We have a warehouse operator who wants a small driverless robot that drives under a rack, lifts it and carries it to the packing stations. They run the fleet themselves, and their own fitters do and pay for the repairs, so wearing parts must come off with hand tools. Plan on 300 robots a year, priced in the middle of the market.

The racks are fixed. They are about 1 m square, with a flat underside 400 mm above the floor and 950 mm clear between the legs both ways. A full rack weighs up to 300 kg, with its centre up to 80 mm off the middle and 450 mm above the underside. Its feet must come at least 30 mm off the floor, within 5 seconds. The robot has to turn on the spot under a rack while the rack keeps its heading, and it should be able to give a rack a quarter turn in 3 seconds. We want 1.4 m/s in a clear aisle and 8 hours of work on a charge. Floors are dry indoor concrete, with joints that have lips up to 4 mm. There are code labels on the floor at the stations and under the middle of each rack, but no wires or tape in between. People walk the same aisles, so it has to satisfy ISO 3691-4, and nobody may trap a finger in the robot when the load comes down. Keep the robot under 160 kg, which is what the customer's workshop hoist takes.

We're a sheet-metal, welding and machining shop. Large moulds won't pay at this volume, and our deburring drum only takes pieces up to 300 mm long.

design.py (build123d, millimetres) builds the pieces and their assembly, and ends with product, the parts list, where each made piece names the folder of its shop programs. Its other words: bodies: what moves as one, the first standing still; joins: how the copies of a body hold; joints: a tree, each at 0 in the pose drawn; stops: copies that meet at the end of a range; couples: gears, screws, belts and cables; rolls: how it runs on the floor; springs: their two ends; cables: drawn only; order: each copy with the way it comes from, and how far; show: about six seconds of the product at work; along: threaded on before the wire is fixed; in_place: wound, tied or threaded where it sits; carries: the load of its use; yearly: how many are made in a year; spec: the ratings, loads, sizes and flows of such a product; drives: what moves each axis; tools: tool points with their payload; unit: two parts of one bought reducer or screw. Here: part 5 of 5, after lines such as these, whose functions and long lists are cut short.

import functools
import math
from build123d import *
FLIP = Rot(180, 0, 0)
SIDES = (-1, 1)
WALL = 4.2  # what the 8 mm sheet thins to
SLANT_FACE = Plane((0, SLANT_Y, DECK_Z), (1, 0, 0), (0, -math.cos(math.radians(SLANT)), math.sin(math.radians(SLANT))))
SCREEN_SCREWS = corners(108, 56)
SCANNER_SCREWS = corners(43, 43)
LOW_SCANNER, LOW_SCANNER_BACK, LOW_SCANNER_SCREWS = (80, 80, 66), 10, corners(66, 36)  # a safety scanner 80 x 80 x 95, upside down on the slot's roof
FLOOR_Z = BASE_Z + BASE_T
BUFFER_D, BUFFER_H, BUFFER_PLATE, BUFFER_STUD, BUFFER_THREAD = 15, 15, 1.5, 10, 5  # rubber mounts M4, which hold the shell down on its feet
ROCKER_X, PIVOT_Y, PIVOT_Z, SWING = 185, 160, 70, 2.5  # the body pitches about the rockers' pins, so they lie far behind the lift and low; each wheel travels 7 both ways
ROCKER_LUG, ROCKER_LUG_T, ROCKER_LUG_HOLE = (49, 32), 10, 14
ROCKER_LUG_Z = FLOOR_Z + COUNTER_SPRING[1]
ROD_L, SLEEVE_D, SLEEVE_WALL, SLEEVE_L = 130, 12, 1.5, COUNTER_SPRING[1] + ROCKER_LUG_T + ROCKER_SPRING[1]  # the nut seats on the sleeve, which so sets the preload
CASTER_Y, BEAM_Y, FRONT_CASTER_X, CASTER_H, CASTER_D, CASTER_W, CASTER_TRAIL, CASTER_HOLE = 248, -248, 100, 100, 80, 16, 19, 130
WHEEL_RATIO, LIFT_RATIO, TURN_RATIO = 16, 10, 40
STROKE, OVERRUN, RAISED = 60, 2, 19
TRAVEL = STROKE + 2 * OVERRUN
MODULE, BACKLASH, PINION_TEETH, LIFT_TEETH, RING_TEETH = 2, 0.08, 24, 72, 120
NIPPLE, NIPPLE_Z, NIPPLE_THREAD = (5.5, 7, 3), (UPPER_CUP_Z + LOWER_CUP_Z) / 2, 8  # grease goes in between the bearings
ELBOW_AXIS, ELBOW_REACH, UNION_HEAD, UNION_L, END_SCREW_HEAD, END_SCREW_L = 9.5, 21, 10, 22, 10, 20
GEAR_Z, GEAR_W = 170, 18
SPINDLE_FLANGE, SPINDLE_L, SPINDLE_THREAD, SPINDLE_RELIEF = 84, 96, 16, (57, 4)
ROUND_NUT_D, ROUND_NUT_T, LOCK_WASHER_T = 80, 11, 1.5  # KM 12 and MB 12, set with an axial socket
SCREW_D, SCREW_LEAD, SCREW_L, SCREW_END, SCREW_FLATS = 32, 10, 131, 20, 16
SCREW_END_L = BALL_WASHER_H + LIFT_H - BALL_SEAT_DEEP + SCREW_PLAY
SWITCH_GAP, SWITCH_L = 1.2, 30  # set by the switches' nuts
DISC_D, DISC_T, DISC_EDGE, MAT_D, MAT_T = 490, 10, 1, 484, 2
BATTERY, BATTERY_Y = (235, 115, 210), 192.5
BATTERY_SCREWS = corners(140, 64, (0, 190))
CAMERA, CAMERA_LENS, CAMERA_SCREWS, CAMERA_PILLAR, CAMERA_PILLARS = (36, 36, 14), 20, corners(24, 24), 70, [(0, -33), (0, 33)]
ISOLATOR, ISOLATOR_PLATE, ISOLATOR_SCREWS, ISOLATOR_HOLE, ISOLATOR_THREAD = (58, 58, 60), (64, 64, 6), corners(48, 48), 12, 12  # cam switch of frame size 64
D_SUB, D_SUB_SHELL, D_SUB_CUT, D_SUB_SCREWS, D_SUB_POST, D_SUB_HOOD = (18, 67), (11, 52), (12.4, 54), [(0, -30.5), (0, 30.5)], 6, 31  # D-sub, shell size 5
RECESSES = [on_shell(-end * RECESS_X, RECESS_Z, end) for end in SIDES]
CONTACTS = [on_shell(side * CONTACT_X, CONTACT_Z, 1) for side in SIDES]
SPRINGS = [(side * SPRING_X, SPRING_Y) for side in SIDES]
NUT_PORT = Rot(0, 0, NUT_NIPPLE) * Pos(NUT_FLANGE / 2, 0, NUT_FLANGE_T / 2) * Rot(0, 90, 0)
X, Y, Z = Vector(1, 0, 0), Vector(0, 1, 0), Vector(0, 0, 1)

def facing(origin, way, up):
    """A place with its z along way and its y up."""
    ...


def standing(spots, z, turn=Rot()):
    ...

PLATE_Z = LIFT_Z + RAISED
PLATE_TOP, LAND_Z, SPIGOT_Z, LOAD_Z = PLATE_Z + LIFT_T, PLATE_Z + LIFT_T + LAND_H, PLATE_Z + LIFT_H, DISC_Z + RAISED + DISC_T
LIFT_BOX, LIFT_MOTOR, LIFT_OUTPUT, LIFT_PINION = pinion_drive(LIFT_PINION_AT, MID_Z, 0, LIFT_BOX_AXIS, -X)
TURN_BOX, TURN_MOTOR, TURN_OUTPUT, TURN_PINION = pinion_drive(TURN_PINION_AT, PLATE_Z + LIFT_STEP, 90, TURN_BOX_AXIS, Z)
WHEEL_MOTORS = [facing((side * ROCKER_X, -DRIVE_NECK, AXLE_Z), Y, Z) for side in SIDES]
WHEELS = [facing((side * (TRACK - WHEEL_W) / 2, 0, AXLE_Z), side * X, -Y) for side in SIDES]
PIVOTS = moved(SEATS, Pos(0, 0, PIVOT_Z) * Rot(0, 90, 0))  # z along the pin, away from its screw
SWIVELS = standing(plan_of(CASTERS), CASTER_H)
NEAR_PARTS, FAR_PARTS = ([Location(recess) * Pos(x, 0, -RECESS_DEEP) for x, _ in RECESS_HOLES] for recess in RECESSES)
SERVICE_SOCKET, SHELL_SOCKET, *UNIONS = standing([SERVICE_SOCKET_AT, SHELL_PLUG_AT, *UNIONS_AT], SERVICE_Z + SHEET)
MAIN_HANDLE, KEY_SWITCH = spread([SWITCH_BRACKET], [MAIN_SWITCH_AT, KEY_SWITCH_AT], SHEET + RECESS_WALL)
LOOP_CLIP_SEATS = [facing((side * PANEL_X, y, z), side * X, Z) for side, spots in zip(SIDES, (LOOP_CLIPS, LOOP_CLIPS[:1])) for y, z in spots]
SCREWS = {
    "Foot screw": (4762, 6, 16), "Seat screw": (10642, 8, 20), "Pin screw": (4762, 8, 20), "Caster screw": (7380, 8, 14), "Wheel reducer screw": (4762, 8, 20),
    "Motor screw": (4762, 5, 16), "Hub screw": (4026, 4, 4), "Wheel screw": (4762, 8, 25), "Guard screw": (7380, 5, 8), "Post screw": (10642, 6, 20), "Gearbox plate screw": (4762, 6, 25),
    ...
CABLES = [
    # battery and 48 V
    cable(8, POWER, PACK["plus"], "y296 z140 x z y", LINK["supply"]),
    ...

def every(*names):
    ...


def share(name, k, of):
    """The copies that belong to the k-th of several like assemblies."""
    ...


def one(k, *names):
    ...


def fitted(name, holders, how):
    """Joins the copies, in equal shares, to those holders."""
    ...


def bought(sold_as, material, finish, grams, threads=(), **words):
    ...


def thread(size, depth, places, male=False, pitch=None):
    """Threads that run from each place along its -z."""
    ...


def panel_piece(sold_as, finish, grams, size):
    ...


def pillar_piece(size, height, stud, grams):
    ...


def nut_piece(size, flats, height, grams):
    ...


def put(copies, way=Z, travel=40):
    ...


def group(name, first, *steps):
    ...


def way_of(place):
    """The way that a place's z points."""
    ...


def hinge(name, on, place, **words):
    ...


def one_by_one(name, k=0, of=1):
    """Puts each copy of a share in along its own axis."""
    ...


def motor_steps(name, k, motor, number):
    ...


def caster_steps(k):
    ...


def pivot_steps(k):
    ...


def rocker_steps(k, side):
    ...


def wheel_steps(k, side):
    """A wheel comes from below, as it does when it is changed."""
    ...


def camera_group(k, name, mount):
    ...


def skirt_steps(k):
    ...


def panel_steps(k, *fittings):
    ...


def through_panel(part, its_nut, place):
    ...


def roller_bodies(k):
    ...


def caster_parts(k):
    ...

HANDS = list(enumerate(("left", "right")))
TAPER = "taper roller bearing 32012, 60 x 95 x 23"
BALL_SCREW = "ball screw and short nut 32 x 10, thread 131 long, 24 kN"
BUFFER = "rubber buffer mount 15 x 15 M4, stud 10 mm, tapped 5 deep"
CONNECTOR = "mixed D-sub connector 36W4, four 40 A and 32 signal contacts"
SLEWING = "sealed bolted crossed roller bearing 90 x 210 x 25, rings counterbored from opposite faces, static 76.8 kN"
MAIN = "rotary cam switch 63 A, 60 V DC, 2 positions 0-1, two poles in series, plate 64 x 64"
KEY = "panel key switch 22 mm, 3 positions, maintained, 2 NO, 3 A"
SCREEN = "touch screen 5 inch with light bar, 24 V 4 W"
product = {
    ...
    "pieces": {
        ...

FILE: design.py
        "Tie rod": {"bought": f"ROD M8x{ROD_L}"}, "Rod nut": {"bought": "ISO7040 M8"},  # the rod is set flush in the base plate with high-strength threadlocker, which cures before the nut goes on
        "Taper cup": bought(TAPER, "bearing steel 100Cr6", "ground steel", 190),
        "Taper cone": bought(TAPER, "bearing steel 100Cr6", "ground steel", 400),
        "Bearing seal": bought("metal sealing ring for taper roller bearing 32012, 0.3 thick", "steel", "zinc steel", 11),
        "Lock washer": bought("tab lock washer MB 12", "steel", "bright steel", 25),
        "Grease nipple": bought("grease nipple M6, DIN 71412 A, straight", "steel", "zinc steel", 3.1, thread(6, NIPPLE[0], [Pos()], True)),
        "Grease elbow": bought("compression elbow for 4 mm grease line, taper thread M6", "brass", "nickel", 13, thread(6, NIPPLE[0], [Pos()], True)),
        "Grease union": bought("bulkhead union M10x1 for 4 mm grease line, tapped M6", "brass", "nickel", 20, thread(10, UNION_L, [Pos()], True, 1) + thread(6, NIPPLE_THREAD, [Pos(0, 0, UNION_HEAD)])),
        "End screw": bought("hollow hexagon lubrication adapter M10 x 20, tapped M6", "steel", "zinc steel", 28, thread(10, END_SCREW_L, [Pos()], True) + thread(6, NIPPLE_THREAD, [Pos(0, 0, END_SCREW_HEAD)])),
        "Spindle nut": bought("slotted round nut KM 12, M60x2", "steel", "blackened steel", 170, thread(60, ROUND_NUT_T, [Pos(0, 0, ROUND_NUT_T)], pitch=2)),
        "Ball screw": bought(BALL_SCREW, "bearing steel", "bright steel", 800, thread(10, 24, [Pos(0, 0, SCREW_END_L)])),
        "Ball nut": bought(BALL_SCREW, "bearing steel", "grey steel", 700, thread(6, NIPPLE_THREAD, [NUT_PORT])),
        "Spherical washer": bought("spherical washer DIN 6319 C, M20", "hardened steel", "blackened steel", 21), "Spherical seat": bought("conical seat DIN 6319 D, M20", "hardened steel", "blackened steel", 30),
        "Guide bush": bought("self-lubricating graphite-bronze guide bush 25 x 33 x 80, middle flange", "bronze", "bronze", 330),
        "Slewing inner ring": bought(SLEWING, "bearing steel", "ground steel", 1900),
        "Slewing outer ring": bought(SLEWING, "bearing steel", "ground steel", 3000),
        "Battery": bought("lithium-ion battery 48 V 35 Ah, 13 x 7 cells 21700 in a steel case, with protection board, thermistor and a fused one-way charge port", "cased cells", "#2a4a8c paint", 10000, thread(5, 10, standing([(x, y - BATTERY_Y) for x, y in BATTERY_SCREWS], BATTERY[2]))),
        "Servo drive": bought("servo drive 48 V, 15 A rated, 40 A peak, soft start, CAN, 24 V logic supply, brake output with release input, encoder feed-through, two-channel safe torque off and safely limited speed", "aluminium", "#30343a paint", 390),
        "Controller": bought("navigation controller 24 V 20 W with inertial sensor and two wireless aerials", "aluminium", "aluminium", 1100),
        "Safety controller": bought("configurable safety controller, PL d, 24 V 6 W, CAN, with speed and direction monitor for two encoders, test-pulsed inputs for contacts, scanners and 8.2 kilohm edges, "
                                    "and monitored outputs", "PC", "#e8c020 plastic", 450),
        "Network switch": bought("Ethernet switch, 6 ports with power over Ethernet, 24 V", "steel", "#30343a paint", 140),
        "Converter": bought("DC-DC converter 48 V to 24 V, 240 W, 10 A", "aluminium", "aluminium", 480),
        "Contactor": bought("DC contactor 100 A with mirror contact, coil 24 V 4 W", "PBT", "black plastic", 190),
        "Main fuse": bought("bolt-down fuse 60 A 58 V in its holder", "PA6", "#c0281e plastic", 60),
        "Distribution block": bought("split-bus fuse block 58 V 100 A with two plus bars, a minus bar and five blade fuses under a lid", "PA6", "grey plastic", 320),
        "Low scanner": bought("laser safety scanner 80 x 80 x 95, PL d, 5 m, 24 V 6 W, with Ethernet, two stop outputs and three pairs of field-select inputs", "PC", "#44607a plastic", 800,
                              thread(4, 8, standing(LOW_SCANNER_SCREWS, 0, FLIP))),
        "Navigation scanner": bought("laser navigation scanner, 270 degrees, 24 V 4 W", "PC", "#22303c plastic", 240, thread(3, 8, standing(SCANNER_SCREWS, 0))),
        "Code camera": bought("code reading camera with ring light, 24 V 3 W", "aluminium", "black paint", 90, thread(3, 8, standing(CAMERA_SCREWS, 0, FLIP))),
        "Proximity switch": bought("inductive proximity switch M8x1, 2 mm, 24 V", "stainless steel", "stainless steel", 15, thread(8, SWITCH_L, [Pos()], True, 1)),
        "Speaker": bought("splash-proof alarm speaker, 66 mm frame, 8 ohm 5 W", "steel", "black paint", 130),
        "Screen case": bought(SCREEN, "ABS", "#16161c plastic", 210, thread(3, 5.3, standing(SCREEN_SCREWS, 0.2 - WALL, FLIP))),
        "Screen glass": bought(SCREEN, "glass", "#dfe8f4 plastic", 25), "Screen bar": bought(SCREEN, "PC", "#f4f6f8 plastic", 3),
        "Light strip": bought("self-adhesive flexible LED light strip 24 V 12 W in a soft opal polyurethane jacket, 14 x 2.5", "TPU", "#d2d8ff plastic", 110),
        "Safety edge": bought("pressure-sensitive safety edge 25 x 16, with 8.2 kilohm end resistor", "rubber EPDM", "#2b2b28 rubber", 170),
        "Start button": panel_piece("panel push button 16 mm, momentary, 3 A, lit 24 V, green", "#19d8a8 plastic", 15, 16),
        "Mode button": panel_piece("panel push button 16 mm, momentary, 3 A, lit 24 V, blue", "#1c1ce0 plastic", 15, 16),
        "Stop button": panel_piece("mushroom stop button 19 mm, latching, 2 NC, 5 A, red", "#d22840 plastic", 25, 19),
        "Reset button": panel_piece("panel push button 19 mm, momentary, 5 A", "stainless steel", 25, 19),
        "Emergency stop": panel_piece("low-profile mushroom emergency stop for a 22 mm hole, latching, 2 NC, 5 A", "#d21e1e plastic", 50, 22),
        "Status lamp": panel_piece("panel indicator lamp 16 mm, LED, 24 V DC, amber", "#ffb48c plastic", 12, 16),
        "Charging socket": panel_piece("charging socket 22 mm, 58 V 20 A, with rubber flap", "#34363a plastic", 45, 22),
        "Main switch": bought(MAIN, "PA6", "black plastic", 280, thread(4, ISOLATOR_THREAD, standing(ISOLATOR_SCREWS, 0))), "Main switch handle": bought(MAIN, "PA6", "#c0281e plastic", 36),
        "Key switch": panel_piece(KEY, "chrome", 36, 22), "Key contacts": bought(KEY, "PA6", "grey plastic", 31),
        "Shell socket": bought(f"{CONNECTOR}, panel socket", "PBT", "nickel", 45, thread(3, 4, standing(D_SUB_SCREWS, 0))), "Shell plug": bought(f"{CONNECTOR}, plug with hood", "PBT", "grey plastic", 70),
        "Buffer foot": bought(BUFFER, "steel", "zinc steel", 2.9, thread(4, BUFFER_STUD, [Pos()], True)), "Buffer rubber": bought(BUFFER, "rubber NR", "black rubber", 2.4),
        "Buffer head": bought(BUFFER, "steel", "zinc steel", 2.3, thread(4, BUFFER_THREAD, [Pos(0, 0, BUFFER_H)])),
        "Service socket": panel_piece("circular connector M12 D, 4 pins, panel, Ethernet", "nickel", 20, 16),
        "Panel nut M22": nut_piece(22, 26, 2.5, 4), "Panel nut M19": nut_piece(19, 22, 2.5, 3), "Panel nut M16": nut_piece(16, 19, 2.5, 2), "Switch nut": nut_piece(8, 13, 4, 3), "Union nut": nut_piece(10, 14, 3, 2),
        "Short pillar": pillar_piece(5, 60, 7, 25), "Long pillar": pillar_piece(5, 110, 7, 46), "Camera pillar": pillar_piece(4, CAMERA_PILLAR, 7, 22),
        "Board pillar": {"bought": "STANDOFF M3x10"}, "Socket post": pillar_piece(3, D_SUB_POST, 6, 1),
        **{f"{name} nut": {"bought": "CLINCH M4"} for name in ("Guard", "Rail", "Roof", "Servo", "Loop", "Front tray", "Rear tray")}, "Skirt nut": {"bought": "CLINCH M5"},
        **{f"{name} rivet nut": bought("knurled blind rivet nut M4, flat head, as set", "steel", "zinc steel", 1.3, thread(4, 5, [Pos(0, 0, -4)])) for name in ("Panel", "Shell", "Service")},
        **{f"Cable clip {d}": bought(f"nylon P-clip {d} mm, 10 wide, M4", "PA6", "black plastic", 0.6) for d in (3, 4, 6)},
        "Cable tie": bought("cable tie 3.6 x 300, nylon", "PA6", "black plastic", 1, flexible=True), "Cable bush": bought("flanged rubber grommet for a 7 mm hole, bore 3.2", "rubber", "black rubber", 0.4),
        "Contact lug": bought("bare ring terminal 4 mm2, M8", "copper", "tin", 2),
        **{name: bought("hardened clamping washer DIN 6340 M8, 23 x 4", "hardened steel", "blackened steel", 11) for name in ("Pin washer", "Rod washer")},
        "Limiter sleeve": bought("steel spacer sleeve 12 x 8.4 x 40", "steel", "zinc steel", 18),
        **{name: bought("heavy washer M8, 35 x 4", "steel", "zinc steel", 28) for name in ("Limiter washer", "Guide washer")},
        "End washer": bought("hardened clamping washer DIN 6340 M10, 28 x 4", "hardened steel", "blackened steel", 16), "Contact washer": bought("large washer DIN 9021 M8, 24 x 2", "steel", "zinc steel", 6),
        "Pinion washer": bought("large washer M5, 20 x 1.5", "steel", "zinc steel", 3),
        "Seat dowel": {"bought": "ISO2338 6x14"}, "Drive dowel": {"bought": "ISO2338 6x14"},
        **{name: {"bought": "ISO4032 M8", "material": "brass", "finish": "brass"} for name in ("Contact nut", "Lug nut")}, "Magnet": {"bought": "MAGNET 6x2"},
        **{name: {"bought": f"ISO{standard} M{size}x{length}"} for name, (standard, size, length) in SCREWS.items()},
        "Tote": bought("ribbed tote 358 x 372 x 284", "PP", "#26282a plastic", 2400, prop=True),
    },
    "bodies": {
        "frame": ["Base plate-1"],
        **{f"{hand} rocker": one(k, "Rocker arm", "Rocker lug", "Drive pad", "Wheel reducer", "Wheel motor", "Limiter sleeve", "Limiter washer", "Limiter screw") + share("Pivot bush", k, 3) + share("Drive dowel", k, 2)
           + share("Wheel reducer screw", k, 2) + share("Motor screw", k, 4) + caster_parts(k) for k, hand in HANDS},
        **{f"{hand} wheel": one(k, "Wheel reducer output", "Wheel rim", "Tyre") + share("Wheel screw", k, 2) for k, hand in HANDS},
        **{f"{hand} rotor": one(k, "Wheel motor rotor", "Wheel reducer input", "Hub screw") for k, hand in HANDS},
        "beam": ["Caster beam-1"] + share("Pivot bush", 2, 3) + caster_parts(2) + caster_parts(3),
        **{name: parts for k in range(4) for name, parts in roller_bodies(k).items()},
        "lift nut": every("Lift spindle", "Taper cone", "Bearing seal", "Lock washer", "Spindle nut", "Lift gear", "Ball nut", "Ball nut screw", "Port screw"),
        "lift pinion": one(0, "Lift reducer output", "Pinion", "Pinion washer", "Pinion screw"),
        "lift rotor": every("Lift motor rotor", "Lift reducer input") + ["Hub screw-3"],
        "lift": every("Lift plate", "Ball screw", "Spherical washer", "Spherical seat", "End washer", "End screw", "Guide bush", "Bush screw", "Turn reducer", "Turn motor", "Turn reducer screw", "Slewing inner ring", "Slewing screw", "Cable tie")
                + share("Motor screw", 3, 4) + ["Proximity switch-3", "Switch nut-5"] + ["Code camera-2", "Grease elbow-2"] + every("Camera plate", "Camera pillar", "Camera plate screw") + share("Camera screw", 1, 2),
        "turntable": every("Slewing outer ring", "Ring screw", "Ring gear", "Zero screw", "Neck", "Neck screw", "Load disc", "Disc screw", "Camera window", "Grip mat", "Tote"),
        "turn pinion": ["Turn reducer output-1"] + one(1, "Pinion", "Pinion washer", "Pinion screw"),
        "turn rotor": every("Turn motor rotor", "Turn reducer input") + ["Hub screw-4"],
    },
    "joins": [
        # fillet welds
        *[[web_copy, "Base plate-1", "weld"] for web_copy in every("Side web", "Cross web")], *[["Cross web-1", side_web, "weld"] for side_web in every("Side web")],
        *[[*one(k, pad_name, "Rocker arm"), "weld"] for k in range(2) for pad_name in ("Drive pad", "Caster pad", "Rocker lug")], *[[caster_pad, "Caster beam-1", "weld"] for caster_pad in share("Caster pad", 1, 2)],
        *[[*one(k, "Frame foot", "Frame post"), "weld"] for k in range(4)], *[[*one(k, "Frame post"), *one(k // 2, "Frame rail"), "weld"] for k in range(4)],
        *[["Frame cross rail-1", rail, "weld"] for rail in every("Frame rail")],
        # spot welds
        *[[bracket, *one(k, "Skirt"), "weld"] for k in range(2) for bracket in share("Skirt bracket", k, 2)],
        # dowels
        *fitted("Seat dowel", ["Base plate-1"], "press"), *fitted("Drive dowel", every("Drive pad"), "press"),
        # clinched and riveted threads
        *fitted("Guard nut", every("Wheel guard"), "press"), *fitted("Rail nut", every("Skirt"), "press"), *fitted("Skirt nut", every("Skirt bracket"), "press"),
        *fitted("Roof nut", every("Front liner", "Rear liner"), "press"), *fitted("Front tray nut", ["Front liner-1"], "press"), *fitted("Board pillar", ["Front liner-1"], "press"),
        *fitted("Rear tray nut", ["Rear liner-1"], "press"), *fitted("Servo nut", every("Drive panel"), "press"),
        *[[copy, *one(seat.position.X > 0, "Drive panel"), "press"] for copy, seat in zip(every("Loop nut"), LOOP_CLIP_SEATS)],
        *fitted("Panel rivet nut", every("Frame post"), "crimp"), *fitted("Shell rivet nut", every("Frame rail"), "crimp"), *fitted("Service rivet nut", every("Frame rail"), "crimp"),
        # bearings
        *[[bush, arm, "press"] for k, arm in enumerate(every("Rocker arm", "Caster beam")) for bush in share("Pivot bush", k, 3)],
        *[[cup, "Lift post-1", "press"] for cup in every("Taper cup")], *[[cone, "Lift spindle-1", "press"] for cone in every("Taper cone")],
        # bonds, ties and magnets
        *fitted("Cable bush", every("Skirt"), "glue"), ["Cable tie-1", "Turn motor-1", "tie"],
        *[[*one(k, "Tyre", "Wheel rim"), "overmould"] for k in range(2)],
        *fitted("Stop pad", ["Base plate-1"], "glue"), *fitted("Ear pad", ["Gearbox plate-1"], "glue"), *fitted("Stop ring", every("Guide shaft"), "glue"), *[[*one(k, "Safety edge", "Bumper rail"), "glue"] for k in range(2)],
        *[[copy, "Shell-1", "glue"] for copy in every("Button recess", "Hatch frame", "High liner", "Light strip", "Shell foot", "Neck wiper")], *[[copy, "Load disc-1", "glue"] for copy in every("Grip mat", "Camera window")],
        *[[copy, "Screen case-1", "glue"] for copy in every("Screen glass", "Screen bar")],
        *[[magnet, holder, "glue"] for k, holder in enumerate(every("Hatch frame", "Hatch")) for magnet in share("Magnet", k, 2)],

        *[[lower, upper, "magnet"] for lower, upper in zip(share("Magnet", 0, 2), share("Magnet", 1, 2))],
        ["Tote-1", "Grip mat-1", "rests"],
    ],
    "joints": [
        {"name": "lift", "type": "slide", "on": "frame", "moves": "lift", "at": [0, 0, PLATE_Z], "axis": [0, 0, 1], "range": [-RAISED, TRAVEL - RAISED]},
        hinge("turntable", "lift", Pos(0, 0, PLATE_TOP)),
        hinge("lift nut", "frame", Pos(0, 0, GEAR_Z)), hinge("lift pinion", "frame", LIFT_PINION), hinge("lift rotor", "frame", LIFT_MOTOR),
        hinge("turn pinion", "lift", TURN_PINION), hinge("turn rotor", "lift", TURN_MOTOR),
        # The floor moves the rockers and the beam, and on a level floor holds them at 0
        *[hinge(name, "frame", facing(pivot.position, axis, Z), range=[-SWING, SWING], holds_by="load") for name, pivot, axis in zip(("left rocker", "right rocker", "beam"), PIVOTS, (X, X, Y))],
        *[hinge(f"{hand} wheel", f"{hand} rocker", facing(WHEELS[k].position, X, Z)) for k, hand in HANDS],
        *[hinge(f"{hand} rotor", f"{hand} rocker", WHEEL_MOTORS[k]) for k, hand in HANDS],
        *[hinge(f"swivel {k + 1}", on, SWIVELS[k]) for k, on in enumerate(("left rocker", "right rocker", "beam", "beam"))],
        *[hinge(f"caster {k + 1}", f"swivel {k + 1}", SWIVELS[k] * facing((0, CASTER_TRAIL, CASTER_D / 2 - CASTER_H), X, Z)) for k in range(4)],
    ],
    "stops": [
        {"joint": "lift", "at": -RAISED, "between": ["Guide bush-1", "Stop ring-1"]}, {"joint": "lift", "at": TRAVEL - RAISED, "between": ["Guide bush-1", "Guide washer-1"]},
        *[{"joint": f"{hand} rocker", "at": -SWING, "between": one(k, "Rocker arm", "Ear pad")} for k, hand in HANDS],
        *[{"joint": f"{hand} rocker", "at": SWING, "between": one(k, "Limiter washer") + one(k + 2, "Ear pad")} for k, hand in HANDS],
        *[{"joint": "beam", "at": side * SWING, "between": ["Caster beam-1", *one(k, "Stop pad")]} for k, side in enumerate(SIDES)],
    ],
    "springs": [{"copy": f"{name}-{k + 1}", "from": ["frame", [*SPRINGS[k], seat]], "to": [f"{hand} rocker", [*SPRINGS[k], lug]]} for k, hand in HANDS
                for name, seat, lug in (("Counter spring", FLOOR_Z, ROCKER_LUG_Z), ("Rocker spring", FLOOR_Z + SLEEVE_L, ROCKER_LUG_Z + ROCKER_LUG_T))],
    "couples": [
        *[{"follows": f"{hand} rotor", "drive": f"{hand} wheel", "ratio": SIDES[k] * WHEEL_RATIO, "between": one(k, "Wheel reducer input", "Wheel reducer output"), "unit": True} for k, hand in HANDS],
        {"follows": "lift nut", "drive": "lift", "ratio": -360 / SCREW_LEAD, "between": ["Ball nut-1", "Ball screw-1"], "unit": True},
        {"follows": "lift pinion", "drive": "lift nut", "ratio": -LIFT_TEETH / PINION_TEETH, "between": ["Pinion-1", "Lift gear-1"]},
        {"follows": "lift rotor", "drive": "lift pinion", "ratio": LIFT_RATIO, "between": ["Lift reducer input-1", "Lift reducer output-1"], "unit": True},
        {"follows": "turn pinion", "drive": "turntable", "ratio": -RING_TEETH / PINION_TEETH, "between": ["Pinion-2", "Ring gear-1"]},
        {"follows": "turn rotor", "drive": "turn pinion", "ratio": TURN_RATIO, "between": ["Turn reducer input-1", "Turn reducer output-1"], "unit": True},
    ],
    # Wheel: 1.27 N m x 16 x 0.9. Lift: 0.64 N m x 30 x 0.85 on a lead of 10 at 0.9. Turntable: 0.64 N m x 200 x 0.8. The drives' current limits set the peaks.
    # Rated load: 300 kg, its centre up to 100 off the axis and 500 above the raised disc. The springs, 119 N m and 97 N m a degree, put 40 % of the laden weight on the drive wheels:
    # the rated 5 mm step takes 840 N and a friction of 0.57 from rest, a stop on the brakes 0.38. With the load 100 behind the axis the front casters stay down to 0.88 m/s2;
    # the ramps are 0.5 laden and 1 empty, and the brakes' 1.3, which acts only if the power fails, leaves the body on its springs, short of the limiters.
    "drives": [
        *[{"joint": f"{hand} wheel", "by": one(k, "Wheel motor", "Wheel motor rotor"), "rated": 18, "peak": 54, "speed": 1125, "brake": True} for k, hand in HANDS],
        {"joint": "lift", "by": ["Lift motor-1", "Lift motor rotor-1"], "rated": 9000, "peak": 18000, "speed": 16, "brake": True},
        {"joint": "turntable", "by": ["Turn motor-1", "Turn motor rotor-1"], "rated": 100, "peak": 200, "speed": 90, "brake": True},
    ],
    "tools": [{"on": "Load disc-1", "at": [0, 0, LOAD_Z + MAT_T], "payload_kg": 300}],
    "carries": [{"on": ["Load disc-1"], "newtons": 2950}],
    "rolls": {"along": [0, -1, 0], "wheels": [*[[f"{hand} wheel", *one(k, "Tyre")] for k, hand in HANDS], *[[f"caster {k + 1}", *share("Caster wheel", k, 4)] for k in range(4)]]},
    "cables": CABLES,
    "order": [
        {"put": ["Base plate-1"]}, put(every("Side web")), put("Cross web-1", Z, 130), put(every("Seat dowel", "Stop pad")),
        *[step for k, hand in HANDS for step in rocker_steps(k, hand)],
        group("beam", "Caster beam-1", put(share("Caster pad", 1, 2), -Z), *pivot_steps(2)), put("@beam", Z, 170), put(every("Seat screw"), -Z, 25),
        put(every("Rocker spring"), Z, ROD_L), put(every("Rod washer")), put(every("Rod nut")), *[step for k in range(4) for step in caster_steps(k)],
        # Taper roller bearings come apart, so no press works through their rollers: each cup goes into the bare post, and each cone onto the spindle while its flange stands on the anvil
        group("spindle", "Lift spindle-1", put("Bearing seal-1", -Z, SPINDLE_L), put("Taper cone-1", -Z, SPINDLE_L)),
        group("post", "Lift post-1", put("Taper cup-1", Z, 50), put("Taper cup-2", -Z, 90), put("@spindle", Z, 130), put("Taper cone-2", -Z, 90),
              put("Bearing seal-2", -Z, 70), put("Lock washer-1", -Z, 70), put("Spindle nut-1", -Z, 70), put("Grease elbow-1", -Y, 20)),
        put("@post", Z, 130), put(every("Post screw"), -Z, 25), camera_group(0, "floor camera", "Camera hanger-1"), put("@floor camera", -Z, 50), put(every("Hanger screw"), -Z, 25),
        put("Speaker-1", Z, 130), put(every("Speaker screw"), Z, 130),
        group("gearbox", "Gearbox plate-1", put(share("Ear pad", 0, 2), -Z), put(share("Ear pad", 1, 2)), put(every("Guide shaft")), put(every("Collar screw"), -Z), put(every("Stop ring"), Z, 160),
              put(every("Lift reducer", "Lift reducer input", "Lift reducer output"), -Z, 60), put(every("Lift reducer screw"))),
        put("@gearbox", Z, 120), put(every("Gearbox plate screw")), put("Lift gear-1"),
        {"group": "screw", "steps": [{"put": every("Ball screw", "Ball nut")}, put("Port screw-1", way_of(NUT_PORT), 20)]}, put("@screw", Z, 140), put(every("Ball nut screw"), Z, 120),
        put("Spherical washer-1"), put("Spherical seat-1"), put("Pinion-1"), put("Pinion washer-1"), put("Pinion screw-1"),
        group("lift", "Lift plate-1", put(every("Guide bush"), -Z, 50), put(every("Bush screw"), -Z, 70), put("Proximity switch-3", -Z, 50), put("Switch nut-5", -Z),
              put(every("Turn reducer", "Turn reducer input", "Turn reducer output"), -Z, 70), put(every("Turn reducer screw")), *motor_steps("Turn", 0, TURN_MOTOR, 3), {"put": ["Cable tie-1"], "in_place": "tied"}),
        put("@lift", Z, 160), put("End washer-1"), put("End screw-1"), put("Grease elbow-2"), put(every("Guide washer")), put(every("Guide screw")),
        group("ring", "Ring gear-1", put("Zero screw-1", -Z), put(every("Slewing inner ring", "Slewing outer ring"), -Z), put(every("Ring screw"), -Z)), put("@ring", Z, 100), put(every("Slewing screw"), Z, 60),
        put(every("Camera pillar"), Z, 130), camera_group(1, "rack camera", "Camera plate-1"), put("@rack camera", Z, 130), put(every("Camera plate screw"), Z, 100),
        put("Pinion-2"), put("Pinion washer-2"), put("Pinion screw-2"), put("Neck-1", Z, 70), put(every("Neck screw"), Z, 120),
        # The lift's motor goes into the finished lift through the battery's bay, as it does when it is changed
        {"put": every("Lift motor", "Lift motor rotor"), "path": [[0, 112, 0], [0, 0, 250]]}, put(share("Motor screw", 2, 4), Y, 140), put("Hub screw-3", -Z, 80),
        *[step for k, hand in HANDS for step in wheel_steps(k, hand)], put(every("Short pillar", "Long pillar"), Z, 90),
        group("front tray", "Front liner-1", put(every("Front tray nut", "Board pillar"), -Z), put(share("Roof nut", 0, 2), Y), put("IO board-1"), put(every("Board screw")),
              put(every("Safety controller", "Controller", "Network switch")), put(every("Front tray screw"), Z, 130)),
        group("rear tray", "Rear liner-1", put(every("Rear tray nut"), -Z), put(share("Roof nut", 1, 2), -Y), put(every("Converter", "Contactor", "Main fuse", "Distribution block")),
              put(every("Rear tray screw"), Z, 70)),
        put("@front tray", Z, 150), put("@rear tray", Z, 150), put(every("Liner screw"), Z, 70),
        *[step for k, end in enumerate(SIDES) for step in (group(f"roof {k + 1}", *one(k, "Slot roof"), put(one(k, "Low scanner")), put(share("Low scanner screw", k, 2), -Z)),
                                                           put(f"@roof {k + 1}", Z, 180), put(share("Roof screw", k, 2), end * Y, 90))], put("Battery-1", Z, 220),
        group("retainer", "Battery retainer-1", put("Navigation scanner-1", -Z, 60), put(every("Scanner screw"), Z, 60)), put("@retainer", Z, 230), put(every("Retainer screw"), Z, 230),
        group("frame", "Frame cross rail-1", put("Frame rail-1", -X), put("Frame rail-2", X), put(every("Frame post"), -Z), put(every("Frame foot"), -Z),
              *one_by_one("Panel rivet nut"), *one_by_one("Service rivet nut"), put(every("Shell rivet nut")), put(every("Buffer foot", "Buffer rubber", "Buffer head"))),
        put("@frame", Z, 230), put(every("Foot screw"), Z, 180),
        *panel_steps(0, put(every("Loop nut")[:-1], X), put(every("Proximity switch")[:2], -X, 60), put(every("Switch nut")[:2], -X), put(every("Switch nut")[2:4], X)), *panel_steps(1, put(every("Loop nut")[-1], -X)),
        *[step for d in (3, 4, 6) for step in one_by_one(f"Cable clip {d}")], *one_by_one("Clip screw"),
        group("switches", "Switch bracket-1", put("Switch well-1", -X), *through_panel("Key switch-1", "Panel nut M22-3", KEY_SWITCH), put("Key contacts-1", X, 80),
              put("Main switch-1", X, 100), put("Main switch handle-1", -X), put(every("Main switch screw"), -X, 60)),
        put("@switches", -X, 130), put(share("Service screw", 0, 2), -X, 110),
        group("service", "Service bracket-1", *through_panel(every("Grease union"), every("Union nut"), UNIONS[0]), put(every("Grease nipple")),
              *through_panel("Service socket-1", "Panel nut M16-5", SERVICE_SOCKET), put("Shell socket-1", -Z), put(every("Socket post"))),
        put("@service", X, 130), put(share("Service screw", 1, 2), X, 110),
        group("shell", "Shell-1", put(every("High liner", "Neck wiper"), -Z, 240), *[{"put": share("Shell foot", k, 2), "path": [list(-20 * side * X), [0, 0, -90]]} for k, side in enumerate(SIDES)],
              group("hatch frame", "Hatch frame-1", put(share("Magnet", 0, 2))), put("@hatch frame", -Z, 240),
              *[step for k, (recess, parts, names) in enumerate(zip(RECESSES, (NEAR_PARTS, FAR_PARTS), (("Charging socket-1", "Stop button-1"), ("Emergency stop-1", "Reset button-1")))) for step in (
                  group(f"recess {k + 1}", *one(k, "Button recess"), *[step for part, its_nut, place in zip((*names, *one(k, "Status lamp")), one(k, "Panel nut M22", "Panel nut M19", "Panel nut M16"), parts) for step in through_panel(part, its_nut, place)]),
                  {"put": [f"@recess {k + 1}"], "path": [list(-40 * recess.z_dir), [0, 0, -110]]})],
              put(every("Screen case", "Screen glass", "Screen bar"), SLANT_FACE.z_dir), put("Screen clamp-1", -SLANT_FACE.z_dir), put(every("Screen screw"), -SLANT_FACE.z_dir),
              *through_panel("Start button-1", "Panel nut M16-3", SLANT_FACE), *through_panel("Mode button-1", "Panel nut M16-4", SLANT_FACE),
              *[put(one(k, name), side * contact.z_dir) for k, contact in enumerate(CONTACTS) for name, side in (("Charging contact", 1), ("Contact washer", -1), ("Contact nut", -1), ("Contact lug", -1), ("Lug nut", -1))],
              {"put": ["Light strip-1"], "in_place": "wound"}),
        put("@shell", Z, 300), put(every("Shell screw")), put("Shell plug-1", Z, 60), put(every("Plug screw"), Z, 60), *skirt_steps(0), *skirt_steps(1),
        group("hatch", "Hatch-1", put(share("Magnet", 1, 2), -Z)), put("@hatch"),
        group("disc", "Load disc-1", put("Grip mat-1"), put("Camera window-1", -Z)), put("@disc"), put(every("Disc screw")), put("Tote-1"),
    ],
    "show": [{"light": True, "seconds": 0.3}, {"move": {"lift": OVERRUN - RAISED}, "seconds": 1}, {"move": {"roll": 500}, "seconds": 1.6},
             {"move": {"lift": OVERRUN + STROKE - RAISED}, "seconds": 1.3}, {"move": {"turntable": 180}, "seconds": 2}],
    "spec": {"grams": 132400, "volts": 48, "watts": 170, "run_hours": 8},
}
